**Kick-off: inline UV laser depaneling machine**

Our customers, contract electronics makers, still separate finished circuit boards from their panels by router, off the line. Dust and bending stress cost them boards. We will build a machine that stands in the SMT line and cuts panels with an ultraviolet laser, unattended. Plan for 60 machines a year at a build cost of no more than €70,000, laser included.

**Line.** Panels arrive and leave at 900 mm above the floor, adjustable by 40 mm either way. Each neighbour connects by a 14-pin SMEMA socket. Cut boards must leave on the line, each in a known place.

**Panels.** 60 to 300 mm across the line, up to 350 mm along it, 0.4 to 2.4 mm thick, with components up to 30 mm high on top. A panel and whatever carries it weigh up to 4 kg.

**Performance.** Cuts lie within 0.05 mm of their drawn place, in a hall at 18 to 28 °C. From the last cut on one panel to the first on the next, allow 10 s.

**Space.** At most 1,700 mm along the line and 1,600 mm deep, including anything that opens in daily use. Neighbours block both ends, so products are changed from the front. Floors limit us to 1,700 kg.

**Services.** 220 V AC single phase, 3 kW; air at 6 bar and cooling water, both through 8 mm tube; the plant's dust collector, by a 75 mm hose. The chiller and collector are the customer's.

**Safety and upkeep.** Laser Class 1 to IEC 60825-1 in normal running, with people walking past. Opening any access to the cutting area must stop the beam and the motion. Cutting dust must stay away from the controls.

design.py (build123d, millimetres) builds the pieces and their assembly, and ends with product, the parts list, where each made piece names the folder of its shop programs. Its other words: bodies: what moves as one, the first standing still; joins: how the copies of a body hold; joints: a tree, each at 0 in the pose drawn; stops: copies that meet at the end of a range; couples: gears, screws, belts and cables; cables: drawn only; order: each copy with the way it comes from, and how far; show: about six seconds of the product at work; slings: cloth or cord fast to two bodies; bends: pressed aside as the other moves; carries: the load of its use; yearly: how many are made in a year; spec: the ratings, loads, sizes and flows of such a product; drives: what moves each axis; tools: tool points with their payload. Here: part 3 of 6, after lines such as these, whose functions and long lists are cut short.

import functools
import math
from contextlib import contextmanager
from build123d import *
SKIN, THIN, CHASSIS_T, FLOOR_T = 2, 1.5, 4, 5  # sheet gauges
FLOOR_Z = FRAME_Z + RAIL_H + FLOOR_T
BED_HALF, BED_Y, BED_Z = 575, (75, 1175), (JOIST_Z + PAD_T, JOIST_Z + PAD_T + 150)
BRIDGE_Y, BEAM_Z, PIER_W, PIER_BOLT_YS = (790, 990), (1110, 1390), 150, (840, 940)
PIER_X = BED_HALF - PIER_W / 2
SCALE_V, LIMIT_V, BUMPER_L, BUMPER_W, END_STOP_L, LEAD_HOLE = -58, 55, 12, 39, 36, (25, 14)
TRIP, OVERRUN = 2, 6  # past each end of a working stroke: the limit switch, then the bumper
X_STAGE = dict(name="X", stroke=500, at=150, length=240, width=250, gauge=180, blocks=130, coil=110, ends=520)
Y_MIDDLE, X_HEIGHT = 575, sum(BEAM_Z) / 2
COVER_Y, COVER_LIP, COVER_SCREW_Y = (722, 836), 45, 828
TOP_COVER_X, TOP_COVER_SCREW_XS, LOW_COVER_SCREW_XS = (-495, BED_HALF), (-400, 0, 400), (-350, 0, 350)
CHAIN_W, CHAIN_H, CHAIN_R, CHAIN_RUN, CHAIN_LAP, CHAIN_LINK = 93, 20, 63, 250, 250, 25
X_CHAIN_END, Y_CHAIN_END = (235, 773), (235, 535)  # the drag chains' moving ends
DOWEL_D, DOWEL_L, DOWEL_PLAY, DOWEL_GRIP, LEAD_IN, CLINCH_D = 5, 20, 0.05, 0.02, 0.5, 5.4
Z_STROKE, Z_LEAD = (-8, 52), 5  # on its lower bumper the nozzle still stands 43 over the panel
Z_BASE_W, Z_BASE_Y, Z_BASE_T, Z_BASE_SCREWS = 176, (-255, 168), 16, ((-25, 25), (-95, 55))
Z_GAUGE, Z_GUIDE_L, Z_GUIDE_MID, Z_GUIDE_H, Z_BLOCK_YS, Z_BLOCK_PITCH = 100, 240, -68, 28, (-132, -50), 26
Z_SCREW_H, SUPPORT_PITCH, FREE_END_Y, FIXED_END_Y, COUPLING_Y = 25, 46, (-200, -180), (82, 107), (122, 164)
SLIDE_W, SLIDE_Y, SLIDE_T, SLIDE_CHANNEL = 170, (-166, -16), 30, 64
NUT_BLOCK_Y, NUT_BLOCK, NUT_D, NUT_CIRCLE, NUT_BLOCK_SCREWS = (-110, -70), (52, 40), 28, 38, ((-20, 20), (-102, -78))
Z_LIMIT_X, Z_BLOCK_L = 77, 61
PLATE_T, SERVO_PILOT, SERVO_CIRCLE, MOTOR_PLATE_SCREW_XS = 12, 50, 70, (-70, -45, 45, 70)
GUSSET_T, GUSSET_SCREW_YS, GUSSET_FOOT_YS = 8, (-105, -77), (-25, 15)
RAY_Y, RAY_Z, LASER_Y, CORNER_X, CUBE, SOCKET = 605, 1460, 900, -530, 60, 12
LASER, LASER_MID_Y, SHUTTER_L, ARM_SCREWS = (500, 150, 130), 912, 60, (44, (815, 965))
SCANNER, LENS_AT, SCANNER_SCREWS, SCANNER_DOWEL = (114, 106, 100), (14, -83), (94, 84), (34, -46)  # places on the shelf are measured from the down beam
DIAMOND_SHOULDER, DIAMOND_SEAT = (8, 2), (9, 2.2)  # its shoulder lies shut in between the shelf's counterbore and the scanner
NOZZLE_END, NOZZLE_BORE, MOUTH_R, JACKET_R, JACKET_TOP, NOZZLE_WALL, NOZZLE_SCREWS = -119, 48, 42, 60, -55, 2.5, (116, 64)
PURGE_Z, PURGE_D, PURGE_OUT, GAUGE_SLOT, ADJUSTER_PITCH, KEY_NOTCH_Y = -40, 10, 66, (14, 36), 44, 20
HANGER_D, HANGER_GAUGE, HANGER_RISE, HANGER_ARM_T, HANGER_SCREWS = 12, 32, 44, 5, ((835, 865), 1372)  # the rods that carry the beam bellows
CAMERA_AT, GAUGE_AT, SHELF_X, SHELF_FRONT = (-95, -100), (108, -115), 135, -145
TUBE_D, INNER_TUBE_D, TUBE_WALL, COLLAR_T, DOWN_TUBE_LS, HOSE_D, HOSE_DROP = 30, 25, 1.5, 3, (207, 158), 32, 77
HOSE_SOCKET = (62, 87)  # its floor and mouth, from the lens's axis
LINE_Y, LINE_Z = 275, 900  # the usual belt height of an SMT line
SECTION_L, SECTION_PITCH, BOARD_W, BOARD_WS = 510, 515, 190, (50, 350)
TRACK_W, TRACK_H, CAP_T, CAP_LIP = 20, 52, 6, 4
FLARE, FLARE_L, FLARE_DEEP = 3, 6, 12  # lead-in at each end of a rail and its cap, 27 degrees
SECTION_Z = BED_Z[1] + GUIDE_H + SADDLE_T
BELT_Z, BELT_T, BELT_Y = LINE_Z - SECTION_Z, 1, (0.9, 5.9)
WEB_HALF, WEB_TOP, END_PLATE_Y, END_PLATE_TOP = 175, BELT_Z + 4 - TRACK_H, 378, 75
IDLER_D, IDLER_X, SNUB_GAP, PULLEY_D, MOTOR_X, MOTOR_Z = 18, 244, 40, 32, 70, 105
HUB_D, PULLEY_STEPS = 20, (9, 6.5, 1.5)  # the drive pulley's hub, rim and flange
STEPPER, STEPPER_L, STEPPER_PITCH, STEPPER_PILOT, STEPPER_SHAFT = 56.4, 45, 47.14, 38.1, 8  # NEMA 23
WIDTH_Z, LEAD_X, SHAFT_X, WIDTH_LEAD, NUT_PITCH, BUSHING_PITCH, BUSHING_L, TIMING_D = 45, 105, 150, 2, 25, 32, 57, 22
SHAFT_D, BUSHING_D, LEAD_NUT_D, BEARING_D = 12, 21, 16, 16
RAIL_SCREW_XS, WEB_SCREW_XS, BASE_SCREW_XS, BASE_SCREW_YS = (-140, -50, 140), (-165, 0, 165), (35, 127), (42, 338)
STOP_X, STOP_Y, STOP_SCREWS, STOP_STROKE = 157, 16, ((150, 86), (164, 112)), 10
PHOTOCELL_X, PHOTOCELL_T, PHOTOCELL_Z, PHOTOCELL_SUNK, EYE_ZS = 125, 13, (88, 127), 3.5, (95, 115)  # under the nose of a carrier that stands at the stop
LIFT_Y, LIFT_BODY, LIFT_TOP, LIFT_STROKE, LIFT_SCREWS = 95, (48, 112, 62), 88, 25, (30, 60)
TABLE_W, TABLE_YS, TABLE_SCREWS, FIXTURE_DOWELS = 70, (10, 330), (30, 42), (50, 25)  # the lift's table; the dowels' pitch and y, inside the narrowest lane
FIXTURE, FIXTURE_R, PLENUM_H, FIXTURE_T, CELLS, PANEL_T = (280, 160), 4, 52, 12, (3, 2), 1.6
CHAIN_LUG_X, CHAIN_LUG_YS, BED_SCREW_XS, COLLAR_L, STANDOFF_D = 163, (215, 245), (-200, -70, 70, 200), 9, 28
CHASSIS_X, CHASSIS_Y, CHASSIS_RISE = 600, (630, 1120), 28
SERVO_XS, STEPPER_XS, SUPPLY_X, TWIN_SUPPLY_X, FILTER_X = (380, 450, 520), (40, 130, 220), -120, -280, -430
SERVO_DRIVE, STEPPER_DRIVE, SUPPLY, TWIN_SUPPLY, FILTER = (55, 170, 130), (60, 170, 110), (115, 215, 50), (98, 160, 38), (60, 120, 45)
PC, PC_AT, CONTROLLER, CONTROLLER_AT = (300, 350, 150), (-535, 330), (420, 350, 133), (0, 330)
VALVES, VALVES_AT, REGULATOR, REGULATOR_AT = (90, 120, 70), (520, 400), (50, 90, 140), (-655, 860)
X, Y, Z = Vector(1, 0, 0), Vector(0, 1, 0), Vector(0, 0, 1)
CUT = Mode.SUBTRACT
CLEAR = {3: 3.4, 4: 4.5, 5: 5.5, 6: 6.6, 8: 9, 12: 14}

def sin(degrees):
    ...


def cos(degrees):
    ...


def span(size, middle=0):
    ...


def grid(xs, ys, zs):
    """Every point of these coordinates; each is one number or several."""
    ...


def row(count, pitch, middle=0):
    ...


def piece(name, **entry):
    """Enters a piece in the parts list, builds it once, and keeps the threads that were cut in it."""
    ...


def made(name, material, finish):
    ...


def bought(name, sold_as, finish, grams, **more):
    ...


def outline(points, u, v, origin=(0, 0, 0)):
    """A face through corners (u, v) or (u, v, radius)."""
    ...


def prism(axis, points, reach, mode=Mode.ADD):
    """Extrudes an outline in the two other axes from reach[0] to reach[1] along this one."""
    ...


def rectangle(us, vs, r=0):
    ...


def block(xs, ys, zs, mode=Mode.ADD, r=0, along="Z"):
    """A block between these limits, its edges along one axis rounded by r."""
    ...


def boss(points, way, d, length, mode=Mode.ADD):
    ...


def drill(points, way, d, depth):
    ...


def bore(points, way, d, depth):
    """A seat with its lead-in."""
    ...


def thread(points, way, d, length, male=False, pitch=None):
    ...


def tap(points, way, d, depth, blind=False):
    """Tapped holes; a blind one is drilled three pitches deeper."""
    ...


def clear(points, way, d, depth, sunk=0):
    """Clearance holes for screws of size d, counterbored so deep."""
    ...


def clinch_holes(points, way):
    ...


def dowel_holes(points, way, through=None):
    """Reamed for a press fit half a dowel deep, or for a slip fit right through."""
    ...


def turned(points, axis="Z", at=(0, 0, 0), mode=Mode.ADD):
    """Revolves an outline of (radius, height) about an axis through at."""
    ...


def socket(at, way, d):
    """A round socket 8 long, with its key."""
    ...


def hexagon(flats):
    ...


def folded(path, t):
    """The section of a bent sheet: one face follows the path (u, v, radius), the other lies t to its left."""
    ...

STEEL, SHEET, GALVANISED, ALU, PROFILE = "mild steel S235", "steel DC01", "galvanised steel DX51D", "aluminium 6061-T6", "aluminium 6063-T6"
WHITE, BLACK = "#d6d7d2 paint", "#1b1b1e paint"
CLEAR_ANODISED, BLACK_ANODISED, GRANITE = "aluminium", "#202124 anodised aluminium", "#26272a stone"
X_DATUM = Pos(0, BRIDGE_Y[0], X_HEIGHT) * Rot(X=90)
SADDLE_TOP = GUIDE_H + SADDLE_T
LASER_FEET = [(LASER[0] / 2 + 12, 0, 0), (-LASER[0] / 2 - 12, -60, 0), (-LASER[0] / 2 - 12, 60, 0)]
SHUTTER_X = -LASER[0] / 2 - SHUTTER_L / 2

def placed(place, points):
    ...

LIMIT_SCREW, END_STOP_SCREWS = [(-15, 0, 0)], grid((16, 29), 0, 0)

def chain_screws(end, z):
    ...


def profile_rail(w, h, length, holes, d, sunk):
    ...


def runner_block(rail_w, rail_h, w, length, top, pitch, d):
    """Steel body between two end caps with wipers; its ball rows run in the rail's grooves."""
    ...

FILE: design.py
@made("Low cover", SHEET, WHITE)
def make_low_cover():
    with BuildPart() as part:
        prism("X", folded([(COVER_Y[0], -COVER_LIP), (COVER_Y[0], 0, 2 * SKIN), (COVER_Y[1], 0)], -SKIN), span(2 * PIER_X - PIER_W - 10))
        clear(grid(LOW_COVER_SCREW_XS, COVER_SCREW_Y, 0), -Z, 5, SKIN)
    return part.part


# ---------------------------------------------------------------- focus axis: x across, y up, z out of the X saddle
Z_DATUM = X_DATUM * Pos(X_STAGE["at"], 0, SADDLE_TOP)
SCREW_Z, SLIDE_Z = Z_BASE_T + Z_SCREW_H, Z_BASE_T + Z_GUIDE_H
SLIDE_TOP, NUT_TOP, SLIDE_MID = SLIDE_Z + SLIDE_T, SCREW_Z + NUT_BLOCK[1] / 2, SLIDE_Z + SLIDE_T / 2
SUPPORT_YS = (sum(FREE_END_Y) / 2, FIXED_END_Y[0] + 6, FIXED_END_Y[1] - 6)
Z_REACH = (SLIDE_Y[0] - PLATE_T + Z_STROKE[0], SLIDE_Y[1] + Z_STROKE[1])  # the shelf's underside and the slide's top, at the ends of the working stroke
Z_ENDS = [[Pos(x, y + side * past, Z_BASE_T) * Rot(Z=90 * side) for x, past in ((Z_LIMIT_X, TRIP), (-Z_LIMIT_X, OVERRUN + BUMPER_L))] for side, y in zip((-1, 1), Z_REACH)]  # switch, end stop
BALL_SCREW, FIXED_END, FREE_END = "ball screw 1605 C5 x 331 with flanged nut", "support unit BK12, paired angular-contact bearings 7001", "support unit BF12, ball bearing 6000"
SERVO = "AC servo motor 200 W, 0.64 N m, 3000 rpm, 60 flange, 17 bit encoder, 24 V brake"


def z_block_screws(z):
    return [p for x, y, _ in grid(span(Z_GAUGE), Z_BLOCK_YS, 0) for p in grid(span(Z_BLOCK_PITCH, x), span(Z_BLOCK_PITCH, y), z)]


def nut_screws(y):
    return grid(span(NUT_CIRCLE * cos(45)), y, span(NUT_CIRCLE * cos(45), SCREW_Z))


@made("Z base", ALU, BLACK_ANODISED)
def make_z_base():
    with BuildPart() as part:
        block(span(Z_BASE_W), Z_BASE_Y, (0, Z_BASE_T), r=3)
        clear(grid(*Z_BASE_SCREWS, Z_BASE_T), -Z, 6, Z_BASE_T, 7)
        dowel_holes(grid(0, Z_BASE_SCREWS[1], Z_BASE_T), -Z, Z_BASE_T)
        tap(grid(span(Z_GAUGE), row(4, 60, Z_GUIDE_MID), Z_BASE_T), -Z, 4, Z_BASE_T)
        tap(grid(span(SUPPORT_PITCH), SUPPORT_YS, Z_BASE_T), -Z, 6, Z_BASE_T)
        for switch, stop in Z_ENDS:
            tap(placed(switch, LIMIT_SCREW), -Z, 4, Z_BASE_T)
            tap(placed(stop, END_STOP_SCREWS), -Z, 5, Z_BASE_T)
        tap(grid(MOTOR_PLATE_SCREW_XS, Z_BASE_Y[1], Z_BASE_T / 2), -Y, 5, 13, blind=True)
    return part.part


@bought("Z rail", "profile rail HGR15 x 240", "steel", 350)
def make_z_rail():
    return profile_rail(15, 15, Z_GUIDE_L, row(4, 60), 4, 5.5)


@bought("Z block", "ball runner block HGH15CA, with wipers", "#7c8286 steel", 180)
def make_z_block():
    return runner_block(15, 15, 34, Z_BLOCK_L, Z_GUIDE_H, (Z_BLOCK_PITCH, Z_BLOCK_PITCH), 4)


@bought("Ball screw", BALL_SCREW, "steel", 460)
def make_ball_screw():
    low, high, end = FREE_END_Y[1], FIXED_END_Y[0], COUPLING_Y[0] + 15
    with BuildPart() as part:
        turned([(0, low - 14), (5, low - 14), (5, low), (7, low), (8, low + 1), (8, high - 1), (7, high), (6, high), (6, high + 36), (5, high + 37), (5, end), (0, end)], "Y", (0, 0, SCREW_Z))
        thread([(0, high + 36, SCREW_Z)], -Y, 12, 12, male=True, pitch=1)
    return part.part


@bought("Ball nut", BALL_SCREW, "steel", 190)
def make_ball_nut():
    low, high = NUT_BLOCK_Y
    with BuildPart() as part:
        turned([(8.05, low + 2), (NUT_D / 2 - 0.02, low + 2), (NUT_D / 2 - 0.02, high), (24, high), (24, high + 10), (8.05, high + 10)], "Y", (0, 0, SCREW_Z))
        block(span(60), (low, high + 10), span(39.6, SCREW_Z), Mode.INTERSECT)
        clear(nut_screws(high), Y, 5, 10)
    return part.part


def support_unit(ys, screw_ys, d):
    with BuildPart() as part:
        prism("Y", [(-30, 0), (30, 0), (30, 32.5), (17, 32.5), (17, 43), (-17, 43), (-17, 32.5), (-30, 32.5)], ys)
        drill([(0, ys[0], Z_SCREW_H)], Y, d, ys[1] - ys[0])
        clear(grid(span(SUPPORT_PITCH), screw_ys, 0), Z, 6, 32.5)
    return part.part


def sleeve(inside, outside, ys):
    with BuildPart() as part:
        turned(rectangle((inside / 2, outside / 2), ys), "Y")
    return part.part


@bought("Fixed support", FIXED_END, "blackened steel", 380)
def make_fixed_support():
    return support_unit(FIXED_END_Y, SUPPORT_YS[1:], 19.1)


@bought("Fixed support rings", FIXED_END, "steel", 30)
def make_fixed_support_rings():
    return sleeve(11.99, 19, (FIXED_END_Y[0], FIXED_END_Y[1] + 1))


@bought("Free support", FREE_END, "blackened steel", 280)
def make_free_support():
    return support_unit(FREE_END_Y, SUPPORT_YS[:1], 17.1)


@bought("Free support ring", FREE_END, "steel", 8)
def make_free_support_ring():
    return sleeve(9.99, 17, (FREE_END_Y[1] - 8, FREE_END_Y[1]))


@bought("Lock nut", "precision lock nut M12 x 1", "blackened steel", 15)
def make_lock_nut():
    with BuildPart() as part:
        block(span(19), (0, 8), span(19), r=4, along="Y")
        drill([(0, 0, 0)], Y, 12, 8)
        thread([(0, 0, 0)], Y, 12, 8, pitch=1)
    return part.part


COUPLING_SCREW_YS, COUPLING_SCREW_R = (COUPLING_Y[0] + 5.5, COUPLING_Y[1] - 5.5), 11


@bought("Coupling", "clamping bellows coupling 32 x 42, bores 10 and 14, 2 N m", CLEAR_ANODISED, 60)
def make_coupling():
    low, high = COUPLING_Y
    folds = [(15 - 3 * (k % 2), low + 13 + 2 * k) for k in range(9)]
    with BuildPart() as part:
        turned([(5, low), (16, low), (16, low + 13), *folds, (16, high - 13), (16, high), (7, high), (7, low + 20), (5, low + 20)], "Y")
        for y in COUPLING_SCREW_YS:
            block(span(1), span(11, y), (0, 16), CUT)
            clear([(16, y, COUPLING_SCREW_R)], -X, 4, 16, 12)
            tap([(-0.5, y, COUPLING_SCREW_R)], -X, 4, 13)
    return part.part


@made("Nut block", ALU, BLACK_ANODISED)
def make_nut_block():
    with BuildPart() as part:
        block(span(NUT_BLOCK[0]), NUT_BLOCK_Y, span(NUT_BLOCK[1], SCREW_Z))
        bore([(0, NUT_BLOCK_Y[1], SCREW_Z)], -Y, NUT_D, NUT_BLOCK_Y[1] - NUT_BLOCK_Y[0])
        tap(nut_screws(NUT_BLOCK_Y[1]), -Y, 5, 12, blind=True)
        tap(grid(*NUT_BLOCK_SCREWS, NUT_TOP), -Z, 5, 11, blind=True)
    return part.part


@made("Z slide", ALU, BLACK_ANODISED)
def make_z_slide():
    with BuildPart() as part:
        block(span(SLIDE_W), SLIDE_Y, (SLIDE_Z, SLIDE_TOP))
        block(span(SLIDE_CHANNEL), SLIDE_Y, (SLIDE_Z, NUT_TOP), CUT)
        clear(z_block_screws(SLIDE_TOP), -Z, 4, SLIDE_T, 14)
        clear(grid(*NUT_BLOCK_SCREWS, SLIDE_TOP), -Z, 5, SLIDE_TOP - NUT_TOP, 5.5)
        tap(grid(span(Z_GAUGE), SLIDE_Y[0], SLIDE_MID), Y, 5, 13, blind=True)
        for side in (-1, 1):
            tap(grid(side * SLIDE_W / 2, GUSSET_SCREW_YS, SLIDE_MID), -X * side, 5, 14, blind=True)
    return part.part


# ---------------------------------------------------------------- head and optics: the machine's directions, origin on the down beam
SADDLE_Y = BRIDGE_Y[0] - SADDLE_TOP - RAY_Y
SHELF_DATUM = Pos(X_STAGE["at"], RAY_Y, X_HEIGHT + SLIDE_Y[0])
MOTOR_PLATE_DATUM = Pos(X_STAGE["at"], RAY_Y, X_HEIGHT + Z_BASE_Y[1] + PLATE_T)
SERVO_Y = SADDLE_Y - SCREW_Z
CUBE_SCREWS = [(-22, -22), (22, 22)]
CHAIN_ARM_X, CHAIN_ARM_Y = X_CHAIN_END[0] - X_STAGE["at"], X_CHAIN_END[1] - RAY_Y
CHAIN_ARM_H = BEAM_Z[1] + 2 * CHAIN_R - MOTOR_PLATE_DATUM.position.Z
CHAIN_ARM_SCREWS, CHAIN_ARM_NUTS = grid((CHAIN_ARM_X - 35, CHAIN_ARM_X - 12), 60, 0), placed(Pos(Y=CHAIN_ARM_Y), chain_screws(CHAIN_ARM_X, CHAIN_ARM_H))
SCAN_HEAD = "scan head 10 mm with two galvanometer motors, 355 nm, XY2-100, +-15 V 3 A"


def servo_screws(y, z):
    return grid(span(SERVO_CIRCLE * cos(45)), span(SERVO_CIRCLE * cos(45), y), z)


def scanner_screws(z):
    return grid(span(SCANNER_SCREWS[0], LENS_AT[0]), span(SCANNER_SCREWS[1], LENS_AT[1]), z)


def scanner_dowels(z):
    return [(LENS_AT[0] + side * SCANNER_DOWEL[0], LENS_AT[1] + side * SCANNER_DOWEL[1], z) for side in (-1, 1)]


def nozzle_screws(z):
    return grid(span(NOZZLE_SCREWS[0], LENS_AT[0]), span(NOZZLE_SCREWS[1], LENS_AT[1]), z)


@made("Motor plate", ALU, BLACK_ANODISED)
def make_motor_plate():
    half = [(Z_BASE_W / 2, SADDLE_Y, 3), (Z_BASE_W / 2, 38, 8), (34, 38, 12), (34, -34, 6)]
    with BuildPart() as part:
        prism("Z", half + [(-x, y, r) for x, y, r in half[::-1]], (-PLATE_T, 0))
        bore([(0, SERVO_Y, 0)], -Z, SERVO_PILOT, PLATE_T)
        bore([(0, 0, -PLATE_T)], Z, INNER_TUBE_D + 0.1, PLATE_T)  # the upper tube's second seat, with its set screw between the two
        tap(servo_screws(SERVO_Y, 0), -Z, 5, PLATE_T)
        tap(CHAIN_ARM_SCREWS, -Z, 4, PLATE_T)
        clear(grid(MOTOR_PLATE_SCREW_XS, SADDLE_Y - Z_BASE_T / 2, 0), -Z, 5, PLATE_T, 6)
        clear([(x, y, 0) for x, y in CUBE_SCREWS], -Z, 4, PLATE_T)
    return part.part

@bought("Z servo", SERVO, "#18181a paint", 1150)
def make_z_servo():
    with BuildPart() as part:
        block(span(60), span(60), (0, 112), r=4)
        for x, y, _ in servo_screws(0, 0):
            block(span(13, x), span(13, y), (7, 112), CUT)
        boss([(0, 0, 112)], Z, 54, 16)  # encoder
        boss([(0, 0, 0)], -Z, SERVO_PILOT - 0.02, 3)
        drill([(0, 0, -3)], Z, 14.1, 23)
        drill([(0, 0, 20)], Z, 28, 60)
        clear(servo_screws(0, 0), Z, 5, 7)
        for z in (70, 100):  # power and brake plug, encoder plug
            block((30, 40), span(16), span(14, z), r=2, along="X")
    return part.part


@bought("Z servo rotor", SERVO, "steel", 250)
def make_z_servo_rotor():
    with BuildPart() as part:
        turned([(0, -30), (6.5, -30), (7, -29.5), (7, 20.1), (13.5, 20.1), (13.5, 79.9), (0, 79.9)])
    return part.part


@made("Chain arm", SHEET, BLACK)
def make_chain_arm():
    with BuildPart() as part:
        prism("X", folded([(48, 0), (85, 0, 2 * SKIN), (85, CHAIN_ARM_H, SKIN), (CHAIN_ARM_Y + CHAIN_W / 2, CHAIN_ARM_H)], SKIN), (CHAIN_ARM_X - 43, CHAIN_ARM_X))
        clear(CHAIN_ARM_SCREWS, Z, 4, SKIN)
        clinch_holes(CHAIN_ARM_NUTS, Z)
    return part.part


@made("Shelf", ALU, CLEAR_ANODISED)
def make_shelf():
    """Its notch passes the ball screw, and a key from below to the last mirror's adjusters."""
    back = SADDLE_Y - SLIDE_Z
    half = [(SLIDE_CHANNEL / 2, KEY_NOTCH_Y, 7), (SLIDE_CHANNEL / 2, back), (SLIDE_W / 2 + GUSSET_T, back), (SHELF_X, -50), (SHELF_X, SHELF_FRONT, 10)]
    with BuildPart() as part:
        prism("Z", half + [(-p[0], *p[1:]) for p in half[::-1]], (-PLATE_T, 0))
        drill([(*LENS_AT, 0)], -Z, 92, PLATE_T)
        bore([(*CAMERA_AT, 0)], -Z, 31, PLATE_T)
        block(span(GAUGE_SLOT[0], GAUGE_AT[0]), span(GAUGE_SLOT[1], GAUGE_AT[1]), (-PLATE_T, 0), CUT, r=5)
        clear(scanner_screws(-PLATE_T), Z, 4, PLATE_T, 4.5)
        drill(scanner_dowels(0), -Z, DOWEL_D - DOWEL_GRIP, PLATE_T)
        drill(scanner_dowels(0)[1:], -Z, *DIAMOND_SEAT)
        tap(nozzle_screws(0), -Z, 4, PLATE_T)
        clear(grid(span(40), -15, 0) + grid(span(SLIDE_W + GUSSET_T), GUSSET_FOOT_YS, 0), -Z, 4, PLATE_T)
        clear(grid(span(Z_GAUGE), SADDLE_Y - SLIDE_MID, 0), -Z, 5, PLATE_T)
        tap(grid(span(44, CAMERA_AT[0]), CAMERA_AT[1], 0) + grid(span(36, GAUGE_AT[0]), GAUGE_AT[1], 0), -Z, 4, PLATE_T)
    return part.part


@made("Gusset", ALU, CLEAR_ANODISED)
def make_gusset():
    back = SADDLE_Y - SLIDE_Z
    with BuildPart() as part:
        prism("X", [(-40, 0), (back, 0), (back, 104), (back - SLIDE_T, 104), (-40, 14)], span(GUSSET_T))
        clear(grid(-GUSSET_T / 2, SADDLE_Y - SLIDE_MID, [y - SLIDE_Y[0] for y in GUSSET_SCREW_YS]), X, 5, GUSSET_T)
        tap(grid(0, GUSSET_FOOT_YS, 0), Z, 4, 11, blind=True)
    return part.part


@bought("Scanner", SCAN_HEAD, "#1d1e21 anodised aluminium", 1850)
def make_scanner():
    """The housing with its two galvanometers: the first stands upright on the inlet, the second lies along y over the lens."""
    (w, deep, high), (x, y) = SCANNER, LENS_AT
    with BuildPart() as part:
        block(span(w, x), span(deep, y), (0, high), r=5)
        block(span(w - 10, x), span(deep - 10, y), (10, high - 5), CUT)
        boss([(0, y, high - 5)], -Z, 22, high - 51)
        boss([(x, y - deep / 2 + 5, CUBE / 2)], Y, 22, deep / 2 - 21)
        drill([(0, y, 46)], Z, 3.05, 20)
        drill([(x, y - 16, CUBE / 2)], -Y, 3.05, 20)
        drill([(0, y + deep / 2, CUBE / 2)], -Y, 12, 5)
        drill([(x, y, 0)], Z, 85, 10)  # lens thread M85 x 1
        thread([(x, y, 0)], Z, 85, 10, pitch=1)
        tap(scanner_screws(0), Z, 4, 10)
        dowel_holes(scanner_dowels(0), Z, 11)
        block(span(40, x), span(12, y + 30), (high, high + 6), r=3)  # 25-pin D-sub
    return part.part


@bought("Scan mirror", SCAN_HEAD, "chrome", 3)
def make_scan_mirror():
    with BuildPart() as part:
        block(span(13), span(1.2), span(16), r=3, along="Y")
        boss([(0, 0, 7)], Z, 3, 28.9)
    return part.part


@bought("Field lens", "telecentric f-theta lens f = 100, 355 nm, field 50 x 50, M85 x 1, with protective window", "#141416 anodised aluminium", 650)
def make_field_lens():
    with BuildPart() as part:
        turned([(0, -42), (36, -42), (36, -45), (44, -45), (45, -44), (45, 0), (42.5, 0), (42.5, 7), (30, 7), (30, 3), (0, 3)])
        thread([(0, 0, 7)], -Z, 85, 7, male=True, pitch=1)
    return part.part


@made("Fume nozzle", "PA12", "#2b2b2d plastic")
def make_fume_nozzle():
    """Clean air is blown down the inner tube, past the lens; the jacket round it draws the fume off by a ring slot at the mouth."""
    x, y = LENS_AT
    wall_r, knee, lip_r = NOZZLE_BORE + NOZZLE_WALL, NOZZLE_END + 23, MOUTH_R + NOZZLE_WALL
    inside, slot_r, roof = JACKET_R - NOZZLE_WALL, lip_r + 6, JACKET_TOP - NOZZLE_WALL
    with BuildPart() as part:
        block(span(NOZZLE_SCREWS[0] + 14, x), span(SCANNER[1], y), (-PLATE_T - 4, -PLATE_T), r=6)
        turned([(0, -PLATE_T), (wall_r, -PLATE_T), (wall_r, JACKET_TOP), (JACKET_R, JACKET_TOP), (JACKET_R, knee), (slot_r + NOZZLE_WALL, NOZZLE_END), (0, NOZZLE_END)], at=(x, y, 0))
        boss([(x, y, -HOSE_DROP)], X, HOSE_D + 6, HOSE_SOCKET[1])
        boss([(x, y, PURGE_Z)], -Y, PURGE_D + 6, PURGE_OUT)
        turned([(0, -PLATE_T), (NOZZLE_BORE, -PLATE_T), (NOZZLE_BORE, knee), (MOUTH_R, NOZZLE_END), (0, NOZZLE_END)], at=(x, y, 0), mode=CUT)
        turned([(wall_r, roof), (inside, roof), (inside, knee), (slot_r, NOZZLE_END), (lip_r, NOZZLE_END), (wall_r, knee)], at=(x, y, 0), mode=CUT)
        drill([(x + wall_r + 1, y, -HOSE_DROP)], X, HOSE_D - 5, HOSE_SOCKET[0] - wall_r)
        drill([(x + HOSE_SOCKET[0], y, -HOSE_DROP)], X, HOSE_D + 0.6, HOSE_SOCKET[1] - HOSE_SOCKET[0])
        block((x + HOSE_SOCKET[0] + 4, x + HOSE_SOCKET[1]), span(2, y), span(2 * HOSE_D, -HOSE_DROP), CUT)  # slit, for the clamp to close it on the hose
        drill([(x, y, PURGE_Z)], -Y, 4, PURGE_OUT)
        drill([(x, y - PURGE_OUT, PURGE_Z)], Y, PURGE_D + 0.2, 13)
        clear(nozzle_screws(-PLATE_T), -Z, 4, 4)
    return part.part


@bought("Purge fitting", "push-in cartridge 10 x 13 for 6 mm tube", "nickel", 5)
def make_purge_fitting():
    with BuildPart() as part:
        turned([(3, -4), (6, -4), (6, 0), (PURGE_D / 2, 0), (PURGE_D / 2, 12), (2, 12), (2, 10), (3, 10)], "Y")
    return part.part


@bought("Hose clamp", "worm-drive hose clip 25 to 40, band 9", "steel", 15)
def make_hose_clamp():
    r = HOSE_D / 2 + 3
    with BuildPart() as part:
        turned(rectangle((r + 0.02, r + 0.8), span(9)), "X")
        boss([(0, -11, r + 4.5)], Y, 8, 22)
    return part.part


@bought("Camera lens", "telecentric lens 0.5x, C mount, with mounting flange", "#141416 anodised aluminium", 150)
def make_camera_lens():
    with BuildPart() as part:
        turned([(0, -50), (13.5, -50), (13.5, -55), (15, -55), (15, 56), (12.7, 56), (12.7, 60), (0, 60)])
        thread([(0, 0, -55)], Z, 27, 5, pitch=0.5)  # filter thread M27 x 0.5
        block(span(56), span(34), (0, 4), r=5)
        clear(grid(span(44), 0, 4), -Z, 4, 4)
        thread([(0, 0, 60)], -Z, 25.4, 4, male=True, pitch=0.794)
    return part.part


@bought("Camera", "CCD camera 5 megapixel, GigE, C mount, 3 W", "#2a3f66 anodised aluminium", 90)
def make_camera():
    with BuildPart() as part:
        block(span(32), span(32), (56, 102), r=3)
        drill([(0, 0, 56)], Z, 25.4, 6)
        thread([(0, 0, 56)], Z, 25.4, 6, pitch=0.794)
    return part.part


@bought("Ring light", "LED ring light 70 mm, 24 V 4 W, for filter thread M27 x 0.5", "#141416 anodised aluminium", 90)
def make_ring_light():
    with BuildPart() as part:
        turned([(12, -51), (13.5, -51), (13.5, -55), (35, -55), (35, -73), (31, -73), (18, -65), (12, -65)])
        thread([(0, 0, -51)], -Z, 27, 4, male=True, pitch=0.5)
    return part.part


@bought("Height sensor", "laser distance sensor 170 mm, 10 micron, 24 V, on its foot", "#33363a plastic", 70)
def make_height_sensor():
    with BuildPart() as part:
        block(span(48), span(30), (0, 3), r=3)
        block(span(22), span(44), (0, 50), r=2)
        clear(grid(span(36), 0, 3), -Z, 4, 3)
        drill(grid(0, span(20), 0), Z, 9, 1)  # sender's and receiver's windows
    return part.part


@bought("Mirror cube", "adjustable 90 degree turning mirror, 355 nm, in a 60 mm cube", CLEAR_ANODISED, 380)
def make_mirror_cube():
    """The beam enters on -x and leaves on -z; each mouth takes a 30 or a 25 mm tube."""
    h = CUBE / 2
    with BuildPart() as part:
        prism("Y", [(-h, -h), (h, -h), (h, 4), (4, h), (-h, h)], span(CUBE))
        boss([(17, y, 17) for y in span(ADJUSTER_PITCH)], (X + Z).normalized(), 9, 10)  # adjusters
        for way in (X, Z):
            for d, deep in ((TUBE_D + 0.1, SOCKET), (INNER_TUBE_D + 0.1, SOCKET + 5), (16, h + 6)):
                drill([way * -h], way, d, deep)
            for side in (-1, 1):
                tap([way * (SOCKET / 2 - h) + Y * side * h], -Y * side, 4, 15.2)
        tap([(x, y, -h) for x, y in CUBE_SCREWS], Z, 4, 10)
        tap(grid(-15, span(40), h), -Z, 4, 10)
        tap([(-15, -h, 15), (15, -h, -15)], Y, 4, 10)
    return part.part


def beam_tube(d, length):
    with BuildPart() as part:
        turned(rectangle((d / 2 - TUBE_WALL, d / 2), (0, length)))
    return part.part


CROSS_TUBE_L = LASER_Y - RAY_Y - CUBE + 2 * SOCKET


@made("Cross tube", PROFILE, BLACK_ANODISED)
def make_cross_tube():
    return beam_tube(TUBE_D, CROSS_TUBE_L)


@made("Upper tube", PROFILE, BLACK_ANODISED)
def make_upper_tube():
    return beam_tube(INNER_TUBE_D, DOWN_TUBE_LS[0])


@made("Lower tube", PROFILE, BLACK_ANODISED)
def make_lower_tube():
    return beam_tube(TUBE_D, DOWN_TUBE_LS[1])


@bought("Bellows collar", "end collar 30 mm for a round bellows", BLACK_ANODISED, 10)
def make_bellows_collar():
    with BuildPart() as part:
        turned([(13, -SOCKET), (15, -SOCKET), (15, 0), (22, 0), (22, COLLAR_T), (13, COLLAR_T)], "X")
    return part.part


@bought("Beam bellows", "round fabric bellows 44 x 760 open, with seven guide frames for two 12 mm rods", "black fabric", 150, material="fabric")
def make_beam_bellows():
    """Every fifth pleat hangs on the rods, so that no more than 91 of it is ever free."""
    length, pleats = X_STAGE["at"] - CORNER_X - CUBE, 40
    outer = [(22 - 7 * (k % 2), COLLAR_T + k * (length - 2 * COLLAR_T) / (2 * pleats)) for k in range(2 * pleats + 1)]
    with BuildPart() as part:
        turned(outer + [(r - 2, x) for r, x in outer[::-1]], "X")
        for _, x in outer[10:-1:10]:
            block(span(2, x), span(HANGER_GAUGE + 20), (-24, HANGER_RISE + 10), r=10, along="X")
            drill([(x - 1, 0, 0)], X, 40, 2)
            drill(grid(x - 1, span(HANGER_GAUGE), HANGER_RISE), X, HANGER_D + 0.6, 2)
    return part.part


def hanger_ends(x):
    return grid(x, span(HANGER_GAUGE, RAY_Y), RAY_Z + HANGER_RISE)


@bought("Hanger rod", "ground chromed shaft 12 x 1150, tapped M5 at both ends", "chrome", 1015)
def make_hanger_rod():
    """It sags 1 under its own weight and the bellows', where the beam leaves 8."""
    with BuildPart() as part:
        boss([(-BED_HALF, 0, 0)], X, HANGER_D, 2 * BED_HALF)
        chamfer(part.edges().filter_by(GeomType.CIRCLE), 0.5)
        for side in (-1, 1):
            tap([(side * BED_HALF, 0, 0)], -X * side, 5, 14)
    return part.part


@made("Hanger arm", STEEL, BLACK)
def make_hanger_arm():
    (front, rear), low = HANGER_SCREWS
    ys, zs = span(HANGER_GAUGE + 28, RAY_Y), span(30, RAY_Z + HANGER_RISE)
    with BuildPart() as part:
        prism("X", [(rear + 18, low - 16, 6), (rear + 18, low + 22, 6), (ys[1], zs[1], 20), (ys[0], zs[1], 8), (ys[0], zs[0], 8), (front - 20, low - 16, 20)], span(HANGER_ARM_T))
        clear(hanger_ends(-HANGER_ARM_T / 2) + grid(-HANGER_ARM_T / 2, *HANGER_SCREWS), X, 5, HANGER_ARM_T)
    return part.part


ARM_H = RAY_Z - CUBE / 2 - BEAM_Z[1]
ARM_CUBE_SCREWS = [(15, LASER_Y + 15), (-15, LASER_Y - 15), (-15, RAY_Y + 15), (15, RAY_Y - 15)]


@made("Optics arm", ALU, BLACK_ANODISED)
def make_optics_arm():
    with BuildPart() as part:
        block(span(CUBE), (RAY_Y - CUBE / 2, BRIDGE_Y[1]), (0, ARM_H), r=3)
        clear(grid(span(ARM_SCREWS[0]), ARM_SCREWS[1], ARM_H), -Z, 6, ARM_H, 14)
        clear([(x, y, 0) for x, y in ARM_CUBE_SCREWS], Z, 4, ARM_H, 18)
    return part.part


@bought("Laser", "diode-pumped Q-switched laser 355 nm, 15 W, water cooled, with flow switch", "#c9cbcd anodised aluminium", 15000)
def make_laser():
    length, w, high = LASER
    with BuildPart() as part:
        prism("X", [(-w / 2, 0), (w / 2, 0), (w / 2, high, 8), (-w / 2, high, 8)], span(length))
        block(span(length - 60), span(w - 40), (high - 1, high), CUT, r=8)
        for x, y, _ in LASER_FEET:
            block(span(26, x), span(24, y), (0, 10))
        clear(LASER_FEET, Z, 6, 10)
        drill([(-length / 2, LASER_Y - LASER_MID_Y, RAY_Z - BEAM_Z[1])], X, 12, 4)  # window
        boss([(length / 2, -35, 80)], X, 30, 20)  # umbilical socket
        boss(grid(length / 2, (25, 50), 50), X, 14, 20)  # water
    return part.part


@bought("Shutter", "safety beam shutter with position switches, 24 V 6 W, closes by spring", "#8f1d1d anodised aluminium", 450)
def make_shutter():
    high = RAY_Z - BEAM_Z[1]
    with BuildPart() as part:
        block(span(SHUTTER_L), span(50), (0, high + 30), r=3)
        block(span(20, -10), span(80), (0, 5))
        drill([(-SHUTTER_L / 2, 0, high)], X, 12, SHUTTER_L)
        drill([(-SHUTTER_L / 2, 0, high)], X, TUBE_D + 0.1, SOCKET)
        clear(grid(-10, span(66), 0), Z, 4, 5)
    return part.part


@bought("Beam expander", "zoom beam expander 2x to 8x, 355 nm", "#141416 anodised aluminium", 320)
def make_beam_expander():
    length = SHUTTER_X - SHUTTER_L / 2 - CORNER_X - CUBE / 2
    with BuildPart() as part:
        turned([(6, -SOCKET), (15, -SOCKET), (15, 30), (21, 30), (21, 70), (19, 70), (19, 110), (21, 110), (21, 140), (15, 140), (15, length + SOCKET), (6, length + SOCKET)], "X")
    return part.part


IDLER_Z = BELT_Z - BELT_T - IDLER_D / 2
SNUB_Z = IDLER_Z - IDLER_D - BELT_T
IDLERS = [(-IDLER_X, IDLER_Z), (MOTOR_X - SNUB_GAP / 2, SNUB_Z), (MOTOR_X + SNUB_GAP / 2, SNUB_Z), (IDLER_X, IDLER_Z)]
RAIL_TOP, BED_TOP, TABLE_TOP, SEAT = WEB_TOP + TRACK_H, BELT_Z - BELT_T, LIFT_TOP + PLATE_T, 4
BELT_STEPPER = "stepper motor 57 x 45, 0.6 N m, 2 A"
ACTUATOR = "lead screw stepper 57 x 45, 0.6 N m, 2 A, Tr10x2 x 380 with flanged nut"
LEAD_SCREW, IDLER = "lead screw Tr10x2 x 380 with turned ends and flanged nut", "flanged ball-bearing idler 18 x 5"
LIFT, STOP = "guided air cylinder 32 x 25, 480 N at 6 bar, with two reed switches", "air cylinder 16 x 10, spring return, 105 N at 6 bar"


def stepper_screws(x, y, z):
    return grid(span(STEPPER_PITCH, x), y, span(STEPPER_PITCH, z))


def lift_screws(z):
    return grid(span(LIFT_SCREWS[0]), span(LIFT_SCREWS[1], LIFT_Y), z)


@made("Conveyor base", ALU, CLEAR_ANODISED)
def make_conveyor_base():
    with BuildPart() as part:
        block(span(2 * WEB_HALF), (-PLATE_T, END_PLATE_Y + PLATE_T), (0, PLATE_T), r=3)
        for side in (-1, 1):
            block(span(70, side * 85), (70, 310), (0, PLATE_T), CUT, r=12)
        clear(grid([side * x for x in BASE_SCREW_XS for side in (-1, 1)], BASE_SCREW_YS, PLATE_T), -Z, 6, PLATE_T, 6.5)
        clear(grid(WEB_SCREW_XS, (-PLATE_T / 2, END_PLATE_Y + PLATE_T / 2), 0), Z, 4, PLATE_T, 5)
        clear(lift_screws(0), Z, 5, PLATE_T, 6)
        dowel_holes(grid(0, BASE_SCREW_YS, PLATE_T), -Z, PLATE_T)
        tap(grid(CHAIN_LUG_X, CHAIN_LUG_YS, PLATE_T), -Z, 4, PLATE_T)
    return part.part


def web(foot):
    """A plate under a rail, with the belt motor's seat; the board's side is y = 0."""
    block(span(2 * WEB_HALF), (-PLATE_T, 0), (foot, WEB_TOP))
    bore([(MOTOR_X, -PLATE_T, MOTOR_Z)], Y, STEPPER_PILOT + 0.1, PLATE_T)
    clear(stepper_screws(MOTOR_X, 0, MOTOR_Z), -Y, 4, PLATE_T, 6)
    tap(grid(RAIL_SCREW_XS, -PLATE_T / 2, WEB_TOP), -Z, 5, 14, blind=True)


def shaft_seats(bearing_xs):
    """Seats for the guide shafts and the lead screws' bearings, sunk from y = 0, and the screw holes in the foot."""
    bore(grid(span(2 * SHAFT_X), 0, WIDTH_Z), -Y, SHAFT_D, SEAT)
    clear(grid(span(2 * SHAFT_X), 0, WIDTH_Z), -Y, 5, PLATE_T)
    bore(grid(bearing_xs, 0, WIDTH_Z), -Y, BEARING_D, 5)  # bearing 688, H7
    drill(grid(bearing_xs, 0, WIDTH_Z), -Y, 13, PLATE_T)
    tap(grid(WEB_SCREW_XS, -PLATE_T / 2, PLATE_T), Z, 4, 11, blind=True)


@made("Fixed web", ALU, CLEAR_ANODISED)
def make_fixed_web():
    with BuildPart() as part:
        web(PLATE_T)
        shaft_seats(span(2 * LEAD_X))
        tap([(x, 0, z) for x, z in STOP_SCREWS], -Y, 4, PLATE_T)
        tap(grid(PHOTOCELL_X, 0, EYE_ZS), -Y, 3, PLATE_T)
    return part.part


@made("Moving web", ALU, CLEAR_ANODISED)
def make_moving_web():
    with BuildPart() as part:
        web(PLATE_T + 6)
        block(span(TABLE_W + 6), (-PLATE_T, 0), (0, TABLE_TOP + LIFT_STROKE + 3), CUT, r=7, along="Y")  # passes over the lift's table, even when that is up
        for x, d, pitch in ((LEAD_X, LEAD_NUT_D, NUT_PITCH), (SHAFT_X, BUSHING_D, BUSHING_PITCH)):
            bore(grid(span(2 * x), -PLATE_T, WIDTH_Z), Y, d, PLATE_T)
            tap(grid(span(2 * x), 0, span(pitch, WIDTH_Z)), -Y, 4, PLATE_T)
    return part.part


@made("End plate", ALU, CLEAR_ANODISED)
def make_end_plate():
    with BuildPart() as part:
        block(span(2 * WEB_HALF), (-PLATE_T, 0), (PLATE_T, END_PLATE_TOP))
        shaft_seats(LEAD_X)
        bore([(-LEAD_X, -PLATE_T, WIDTH_Z)], Y, STEPPER_PILOT + 0.1, PLATE_T)
        clear(stepper_screws(-LEAD_X, 0, WIDTH_Z), -Y, 4, PLATE_T, 6)
    return part.part


def tee_slot(z):
    return [(-TRACK_W + y, z + dz) for y, dz in ((0, 3), (1.8, 3), (1.8, 5.5), (5.5, 5.5), (5.5, -5.5), (1.8, -5.5), (1.8, -3), (0, -3))]


RAIL_SECTION = [(0, WEB_TOP), (0, RAIL_TOP), (-TRACK_W, RAIL_TOP), *tee_slot(RAIL_TOP - 12), *tee_slot(WEB_TOP + 12), (-TRACK_W, WEB_TOP)]
BED_L, BED_W, BED_H = 2 * IDLER_X - IDLER_D - 6, 6, 10


def flares(axis, face, inward, reach):
    """Cuts the lead-in at both ends of a rail: face and inward say where the guiding face lies in the outline, and which way the metal does."""
    for side in (-1, 1):
        end = side * SECTION_L / 2
        prism(axis, [(end - side * FLARE_L, face), (end, face), (end, face + inward * FLARE)], reach, CUT)


@made("Conveyor rail", PROFILE, CLEAR_ANODISED)
def make_conveyor_rail():
    with BuildPart() as part:
        prism("X", RAIL_SECTION, span(SECTION_L))
        flares("Z", 0, -1, (RAIL_TOP - FLARE_DEEP, RAIL_TOP))
        clear(grid(RAIL_SCREW_XS, -PLATE_T / 2, RAIL_TOP), -Z, 5, TRACK_H)
        tap([(x, 0, z) for x, z in IDLERS], -Y, 5, 10, blind=True)
        tap(grid(BED_SCREW_XS, 0, BED_TOP - BED_H / 2), -Y, 3, 8, blind=True)
    return part.part


@made("Rail cap", PROFILE, CLEAR_ANODISED)
def make_rail_cap():
    """Its lip is the face that the lift presses the carrier against."""
    with BuildPart() as part:
        block(span(SECTION_L), (-TRACK_W, CAP_LIP), (RAIL_TOP, RAIL_TOP + CAP_T))
        flares("Z", CAP_LIP, -1, (RAIL_TOP, RAIL_TOP + CAP_T))
        flares("Y", RAIL_TOP, 1, (-FLARE, CAP_LIP))
        clear(grid(RAIL_SCREW_XS, -PLATE_T / 2, RAIL_TOP), Z, 5, CAP_T)
    return part.part


@made("Belt bed", "HDPE", "black plastic")
def make_belt_bed():
    with BuildPart() as part:
        block(span(BED_L), (0, BED_W), (BED_TOP - BED_H, BED_TOP))
        clear(grid(BED_SCREW_XS, BED_W, BED_TOP - BED_H / 2), -Y, 3, BED_W)
    return part.part


def belt_line(wheels):
    """The face inside a line that runs anticlockwise round wheels (x, z, radius); a negative radius lies outside it."""
    runs = []
    for (x0, z0, r0), (x1, z1, r1) in zip(wheels, wheels[1:] + wheels[:1]):
        slope = math.degrees(math.atan2(z1 - z0, x1 - x0) - math.asin((r1 - r0) / math.hypot(x1 - x0, z1 - z0)))
        right = Vector(sin(slope), 0, -cos(slope))
        runs.append((Vector(x0, 0, z0) + right * r0, Vector(x1, 0, z1) + right * r1))
    edges = []
    for (start, end), following in zip(runs, runs[1:] + runs[:1]):
        edges += [Edge.make_line(start, end), Edge.make_tangent_arc(end, end - start, following[0])]
    return Face(Wire(edges))


def belt(wheels, t, ys):
    with BuildPart() as part:
        for grown, mode in ((t, Mode.ADD), (0, CUT)):
            line = belt_line([(x, z, r + grown - t * (r < 0)) for x, z, r in wheels])
            extrude(Pos(Y=ys[0]) * line, ys[1] - ys[0], dir=Y, mode=mode)
    return part.part


@bought("Edge belt", "endless elastic antistatic flat belt 5 x 1, fitted at 4 % stretch", "#1f7a5c rubber", 8, material="rubber")
def make_edge_belt():
    r = IDLER_D / 2
    return belt([(*IDLERS[0], r), (*IDLERS[1], -r), (MOTOR_X, MOTOR_Z, PULLEY_D / 2), (*IDLERS[2], -r), (*IDLERS[3], r)], BELT_T, BELT_Y)


@bought("Timing belt", "toothed belt HTD 492-3M-6", "black rubber", 8, material="rubber")
def make_timing_belt():
    return belt([(x, WIDTH_Z, TIMING_D / 2) for x in span(2 * LEAD_X)], 1.4, (-21, -15))


@bought("Timing pulley", "toothed pulley HTD 3M, 24 teeth, bore 8", CLEAR_ANODISED, 15)
def make_timing_pulley():
    r = TIMING_D / 2
    with BuildPart() as part:
        turned([(4, -13), (r + 2.5, -13), (r + 2.5, -14.5), (r, -14.5), (r, -21.5), (r + 2.5, -21.5), (r + 2.5, -23), (10, -23), (10, -31), (4, -31)], "Y")
        tap([(0, -27, 10)], -Z, 4, 6.6)
    return part.part


@bought("Idler hub", IDLER, "steel", 3)
def make_idler_hub():
    with BuildPart() as part:
        turned([(2.55, 0), (4, 0), (4, 2.5), (5, 2.5), (5, 5), (4, 5), (4, 7.5), (2.55, 7.5)], "Y")
    return part.part


@bought("Idler rim", IDLER, "steel", 8)
def make_idler_rim():
    r = IDLER_D / 2
    with BuildPart() as part:
        turned([(4.1, 0.6), (r, 0.6), (r, 6.2), (r + 0.8, 6.2), (r + 0.8, 7), (4.1, 7), (4.1, 5.05), (5.03, 5.05), (5.03, 2.45), (4.1, 2.45)], "Y")
    return part.part


@made("Drive pulley", ALU, CLEAR_ANODISED)
def make_drive_pulley():
    (hub, rim, lip), r, boss_r, bore_r = PULLEY_STEPS, PULLEY_D / 2, HUB_D / 2, STEPPER_SHAFT / 2
    with BuildPart() as part:
        turned([(bore_r, -hub), (boss_r - LEAD_IN, -hub), (boss_r, LEAD_IN - hub), (boss_r, 0), (r, 0), (r, rim), (r + lip, rim), (r + lip, rim + lip), (bore_r, rim + lip)], "Y")
        tap([(0, -hub / 2, boss_r)], -Z, 4, 7)
    return part.part


def stepper():
    """Its face is y = 0 and its body lies toward -y."""
    with BuildPart() as part:
        block(span(STEPPER), (-STEPPER_L, 0), span(STEPPER), r=4, along="Y")
        for x, y, z in stepper_screws(0, 0, 0):
            block(span(12, x), (-STEPPER_L, -8), span(12, z), CUT)
        boss([(0, 0, 0)], Y, STEPPER_PILOT, 1.6)
        drill([(0, 1.6, 0)], -Y, 8.1, 11.6)
        drill([(0, -10, 0)], -Y, 26, 26)
        tap(stepper_screws(0, 0, 0), -Y, 4, 8)
        socket((0, -STEPPER_L, 0), -Y, 14)
    return part.part


STEPPER_ROTOR = [(4, -10.1), (12.8, -10.1), (12.8, -35.9), (0, -35.9)]


@bought("Belt motor", BELT_STEPPER, "#1c1c1e paint", 430)
def make_belt_motor():
    return stepper()


@bought("Belt motor rotor", BELT_STEPPER, "steel", 120)
def make_belt_motor_rotor():
    with BuildPart() as part:
        turned([(0, 20), (3.5, 20), (4, 19.5), *STEPPER_ROTOR], "Y")
        block(span(8), (3, 20), (3.5, 4), CUT)  # flat for the set screw
    return part.part


@bought("Width motor", ACTUATOR, "#1c1c1e paint", 430)
def make_width_motor():
    return stepper()


def lead_screw(far_end):
    with BuildPart() as part:
        turned([(0, -31), (3.5, -31), (4, -30.5), (4, 0), (5, 0), (5, END_PLATE_Y), (4, END_PLATE_Y), *far_end], "Y")
        block(span(8), (-31, -23), (3.5, 4), CUT)  # flat for the set screw
    return part.part


@bought("Width motor screw", ACTUATOR, "steel", 330)
def make_width_motor_screw():
    return lead_screw([(r, END_PLATE_Y + PLATE_T - y) for r, y in STEPPER_ROTOR])


@bought("Lead screw", LEAD_SCREW, "steel", 215)
def make_lead_screw():
    return lead_screw([(4, END_PLATE_Y + 6), (0, END_PLATE_Y + 6)])


def flanged_bush(inside, d, length, t, pitch):
    """Goes into the moving web from behind; its flange bears on y = 0."""
    with BuildPart() as part:
        boss([(0, t, 0)], -Y, d - 0.02, length)
        block(span(d + 3), (0, t), span(pitch + 10), r=d / 2, along="Y")
        drill([(0, t, 0)], -Y, inside, length)
        clear(grid(0, 0, span(pitch)), Y, 4, t)
    return part.part


@bought("Width motor nut", ACTUATOR, "bronze", 30)
def make_width_motor_nut():
    return flanged_bush(10.1, LEAD_NUT_D, 20, 6, NUT_PITCH)


@bought("Lead nut", LEAD_SCREW, "bronze", 30)
def make_lead_nut():
    return flanged_bush(10.1, LEAD_NUT_D, 20, 6, NUT_PITCH)


@bought("Ball bushing", "long flanged linear ball bushing LMH12LUU", "steel", 80)
def make_ball_bushing():
    return flanged_bush(SHAFT_D, BUSHING_D, BUSHING_L, 6, BUSHING_PITCH)


@bought("Guide shaft", "hardened ground shaft 12 g6 x 386, tapped M5 at both ends", "chrome", 335)
def make_guide_shaft():
    with BuildPart() as part:
        boss([(0, -SEAT, 0)], Y, SHAFT_D - 0.02, END_PLATE_Y + 2 * SEAT)
        chamfer(part.edges().filter_by(GeomType.CIRCLE), 0.5)
        tap([(0, -SEAT, 0)], Y, 5, 12)
        tap([(0, END_PLATE_Y + SEAT, 0)], -Y, 5, 12)
    return part.part


@bought("Set collar", "set collar 12 x 22 x 9, M4", "blackened steel", 18)
def make_set_collar():
    with BuildPart() as part:
        turned(rectangle((SHAFT_D / 2, 11), span(COLLAR_L)), "Y")
        tap([(0, 0, 11)], -Z, 4, 5.5)
    return part.part


def bearing_ring(inside, outside):
    with BuildPart() as part:
        turned(rectangle((inside / 2, outside / 2), (0, 5)))
    return part.part


@piece("Bearing inner ring", bought="BEARING 688")
def make_bearing_inner_ring():
    return bearing_ring(8, 10.6)


@piece("Bearing outer ring", bought="BEARING 688")
def make_bearing_outer_ring():
    return bearing_ring(10.8, BEARING_D)


@bought("Photocell", "diffuse photocell 24 V PNP, 100 mm range, 3 mm spot", "#2f6fc0 plastic", 20)
def make_photocell():
    """Looks up between the belt and the fixture."""
    with BuildPart() as part:
        block(span(20, PHOTOCELL_X), (0, PHOTOCELL_T), PHOTOCELL_Z, r=2)
        clear(grid(PHOTOCELL_X, PHOTOCELL_T, EYE_ZS), -Y, 3, PHOTOCELL_T, PHOTOCELL_SUNK)
        block(span(12, PHOTOCELL_X), span(4, PHOTOCELL_T - 3), (PHOTOCELL_Z[1] - 0.5, PHOTOCELL_Z[1]), CUT, r=1)  # window
    return part.part


@made("Conveyor standoff", ALU, CLEAR_ANODISED)
def make_conveyor_standoff():
    r, high = STANDOFF_D / 2, SECTION_Z - BED_Z[1]
    with BuildPart() as part:
        turned([(CLEAR[6] / 2, 0), (r, 0), (r, high - LEAD_IN), (r - LEAD_IN, high), (CLEAR[6] / 2, high)])
    return part.part


CHAIN_LUG_H = 2 * CHAIN_R - SADDLE_TOP - PLATE_T - SKIN  # from the base's top to the underside of the lug's shelf
CHAIN_LUG_NUTS = placed(Pos(Y_CHAIN_END[0], Y_CHAIN_END[1] - LINE_Y) * Rot(Z=90), chain_screws(0, CHAIN_LUG_H))


@made("Chain lug", SHEET, BLACK)
def make_chain_lug():
    x, end, riser = Y_CHAIN_END[0], Y_CHAIN_END[1] - LINE_Y, WEB_HALF + 6
    with BuildPart() as part:
        prism("Y", folded([(CHAIN_LUG_X - 9, 0), (riser, 0, 2 * SKIN), (riser, CHAIN_LUG_H, SKIN), (x + CHAIN_W / 2, CHAIN_LUG_H)], SKIN), (CHAIN_LUG_YS[0] - 10, end))
        clear(grid(CHAIN_LUG_X, CHAIN_LUG_YS, 0), Z, 4, SKIN)
        clinch_holes(CHAIN_LUG_NUTS, Z)
    return part.part


# ---------------------------------------------------------------- lift, fixture and stop
LIFT_RODS = ((-42, 12), (0, 16), (42, 12))  # y, diameter
PLENUM_WALL, PLENUM_FLOOR, PLENUM_R, LID_EDGE, FIXTURE_TOP = 18, 16, 12, 6, TABLE_TOP + PLENUM_H + FIXTURE_T
SEAL_IN, SEAL_GROOVE, SEAL_CORD = 13.5, (3, 2), 2.4  # the cord is squeezed 17 % and fills 75 % of its groove
CELL = ((FIXTURE[0] - 40) / CELLS[0], (FIXTURE[1] - 40) / CELLS[1])
CUT_XS, CUT_YS = row(CELLS[0] + 1, CELL[0]), row(CELLS[1] + 1, CELL[1])
SUCTION_HOLES = grid(row(2 * CELLS[0], CELL[0] / 2), row(2 * CELLS[1], CELL[1] / 2), 0)
CARRIER, CARRIER_REBATE, RELIEF = (2 * STOP_X - 7, BOARD_W - 0.6, 5), 6, (4, 2)
TOOLING_D, TOOLING_PINS = 3, [(10 - FIXTURE[0] / 2, 10 - FIXTURE[1] / 2, 0), (FIXTURE[0] / 2 - 10, FIXTURE[1] / 4, 0)]  # unlike, so that a panel goes on one way only
PORT_H, FIXTURE_OFF, STOP_TOP = 41, 100, 158


def lid_screws(z):
    return grid(row(3, FIXTURE[0] / 2 - LID_EDGE), span(FIXTURE[1] - 2 * LID_EDGE), z)


def lid_dowels(z):
    return [(side * (FIXTURE[0] / 2 - LID_EDGE), side * 30, z) for side in (-1, 1)]


def table_screws(z):
    return grid(span(TABLE_SCREWS[0]), span(TABLE_SCREWS[1], LIFT_Y), z)


def fixture_dowels(y, z):
    """Both lie by the fixed rail, so that a fixture goes on one way only. y: where the origin lies from that rail."""
    return grid(span(FIXTURE_DOWELS[0]), FIXTURE_DOWELS[1] - y, z)


def plenum_ring(inward):
    """The outline that runs so far inside the plenum's edge."""
    return rectangle(span(FIXTURE[0] - 2 * inward), span(FIXTURE[1] - 2 * inward), PLENUM_R + PLENUM_WALL - inward)


@bought("Lift cylinder", LIFT, CLEAR_ANODISED, 900)
def make_lift_cylinder():
    w, length, high = LIFT_BODY
    with BuildPart() as part:
        block(span(w), span(length, LIFT_Y), (PLATE_T, PLATE_T + high), r=4)
        for y, d in LIFT_RODS:
            drill([(0, LIFT_Y + y, PLATE_T + high)], -Z, d + 0.05, high - 10)
        tap(lift_screws(PLATE_T), Z, 5, 12)
    return part.part


@bought("Lift plate", LIFT, "steel", 620)
def make_lift_plate():
    w, length, _ = LIFT_BODY
    with BuildPart() as part:
        block(span(w - 4), span(length - 2, LIFT_Y), (LIFT_TOP - 10, LIFT_TOP), r=4)
        for y, d in LIFT_RODS:
            boss([(0, LIFT_Y + y, LIFT_TOP - 10)], -Z, d, LIFT_TOP - PLATE_T - 20)
        tap(table_screws(LIFT_TOP), -Z, 5, 10)
    return part.part

@made("Lift table", ALU, CLEAR_ANODISED)
def make_lift_table():
    """Runs under the rear rail, so that it bears a fixture of any width from front to back."""
    with BuildPart() as part:
        block(span(TABLE_W), TABLE_YS, (LIFT_TOP, TABLE_TOP), r=3)
        clear(table_screws(TABLE_TOP), -Z, 5, PLATE_T, 5.5)
        dowel_holes(fixture_dowels(0, TABLE_TOP), -Z, PLATE_T)
    return part.part


@made("Plenum", ALU, CLEAR_ANODISED)
def make_plenum():
    with BuildPart() as part:
        block(span(FIXTURE[0]), span(FIXTURE[1]), (0, PLENUM_H), r=FIXTURE_R)
        for inward, mode in zip(span(SEAL_GROOVE[0], SEAL_IN), (CUT, Mode.ADD)):
            prism("Z", plenum_ring(inward), (PLENUM_H - SEAL_GROOVE[1], PLENUM_H), mode)
        prism("Z", plenum_ring(PLENUM_WALL), (PLENUM_FLOOR, PLENUM_H), CUT)
        dowel_holes(fixture_dowels(LIFT_Y, 0), Z)
        tap(lid_screws(PLENUM_H), -Z, 4, 11, blind=True)
        dowel_holes(lid_dowels(PLENUM_H), -Z)
        tap([(FIXTURE[0] / 2, 0, PORT_H)], -X, 10, PLENUM_WALL)
    return part.part


@bought("Plenum seal", "O-ring 234 x 2.4, NBR", "black rubber", 4, material="rubber NBR")
def make_plenum_seal():
    path = outline(plenum_ring(SEAL_IN), X, Y).outer_wire()
    with BuildPart() as part:
        with BuildSketch(Plane(path @ 0, z_dir=path % 0)):
            Circle(SEAL_CORD / 2)
        sweep(path=path)
    return part.part


@made("Vacuum plate", ALU, CLEAR_ANODISED)
def make_vacuum_plate():
    """Made for one product: it draws on each board by four holes, through the carrier."""
    with BuildPart() as part:
        block(span(FIXTURE[0]), span(FIXTURE[1]), (0, FIXTURE_T), r=FIXTURE_R)
        drill(SUCTION_HOLES, Z, 2.5, FIXTURE_T)
        clear(lid_screws(FIXTURE_T), -Z, 4, FIXTURE_T, 5)
        dowel_holes(lid_dowels(FIXTURE_T), -Z, FIXTURE_T)
    return part.part


@bought("Vacuum fitting", "push-in fitting M10 with sealing ring, for 6 mm tube", "nickel", 12)
def make_vacuum_fitting():
    with BuildPart() as part:
        prism("X", hexagon(13), (0, 14))
        boss([(0, 0, 0)], -X, 10, 8)
        thread([(0, 0, 0)], -X, 10, 8, male=True)
        drill([(14, 0, 0)], -X, 6, 22)
    return part.part


@bought("Stop cylinder", STOP, CLEAR_ANODISED, 70)
def make_stop_cylinder():
    with BuildPart() as part:
        block(span(24, STOP_X), (0, 26), (78, STOP_TOP), r=2)
        drill([(STOP_X, STOP_Y, STOP_TOP)], -Z, 6.05, STOP_TOP - 90)
        clear([(x, 0, z) for x, z in STOP_SCREWS], Y, 4, 26)
    return part.part


@bought("Stop pin", STOP, "steel", 20)
def make_stop_pin():
    with BuildPart() as part:
        turned([(0, 90), (3, 90), (3, BELT_Z - 4), (2, BELT_Z - 3), (0, BELT_Z - 3)], at=(STOP_X, STOP_Y, 0))
    return part.part


@made("Carrier", ALU, CLEAR_ANODISED)
def make_carrier():
    """Takes the panel in, and the cut boards out. It is relieved under the cuts, and its edges run under the rail caps."""
    length, w, t = CARRIER
    cut_zs = (t - RELIEF[1], t)
    with BuildPart() as part:
        block(span(length), span(w), (0, t), r=FIXTURE_R)
        for x in CUT_XS:
            block(span(RELIEF[0], x), span(w), cut_zs, CUT)
        for y in CUT_YS:
            block(span(length), span(RELIEF[0], y), cut_zs, CUT)
        for y in span(w):
            block(span(length), span(2 * CARRIER_REBATE, y), cut_zs, CUT)
        drill(SUCTION_HOLES, Z, 6, t)
        drill(TOOLING_PINS, Z, TOOLING_D - DOWEL_GRIP, t)
    return part.part


@piece("Tooling pin", bought=f"ISO2338 {TOOLING_D}x8")
def make_tooling_pin():
    with BuildPart() as part:
        boss([(0, 0, 0)], Z, TOOLING_D, 8)
        chamfer(part.edges().filter_by(GeomType.CIRCLE), 0.3)
    return part.part


@bought("Circuit panel", "glass-epoxy panel 280 x 160 x 1.6 of six boards", "#1f7a3a plastic", 130, prop=True)
def make_circuit_panel():
    with BuildPart() as part:
        block(span(FIXTURE[0]), span(FIXTURE[1]), (0, PANEL_T), r=3)
        for x, y, _ in grid(CUT_XS, row(CELLS[1], CELL[1]), 0):
            block(span(2, x), span(CELL[1] - 14, y), (0, PANEL_T), CUT)
        for x, y, _ in grid(row(CELLS[0], CELL[0]), CUT_YS, 0):
            block(span(CELL[0] - 14, x), span(2, y), (0, PANEL_T), CUT)
        drill(TOOLING_PINS, Z, TOOLING_D + 0.2, PANEL_T)
    return part.part


# ---------------------------------------------------------------- electrics and pneumatics
CHASSIS_Z = FLOOR_Z + CHASSIS_RISE
ON_CHASSIS = {"Servo drive": (SERVO_DRIVE, SERVO_XS), "Stepper driver": (STEPPER_DRIVE, STEPPER_XS), "Power supply": (SUPPLY, [SUPPLY_X]), "Scanner supply": (TWIN_SUPPLY, [TWIN_SUPPLY_X]), "Line filter": (FILTER, [FILTER_X])}
ON_FLOOR = {"Industrial PC": (PC, PC_AT), "Laser controller": (CONTROLLER, CONTROLLER_AT), "Valve island": (VALVES, VALVES_AT), "Air regulator": (REGULATOR, REGULATOR_AT)}
CHASSIS_SCREWS = grid(span(2 * CHASSIS_X - 100), (CHASSIS_Y[0] - 18, CHASSIS_Y[1] + 18), 0)


def ear_screws(size, x=0, y=0, z=0):
    return grid(span(size[0] - 60, x) if size[0] > 200 else x, span(size[1] + 16, y), z)
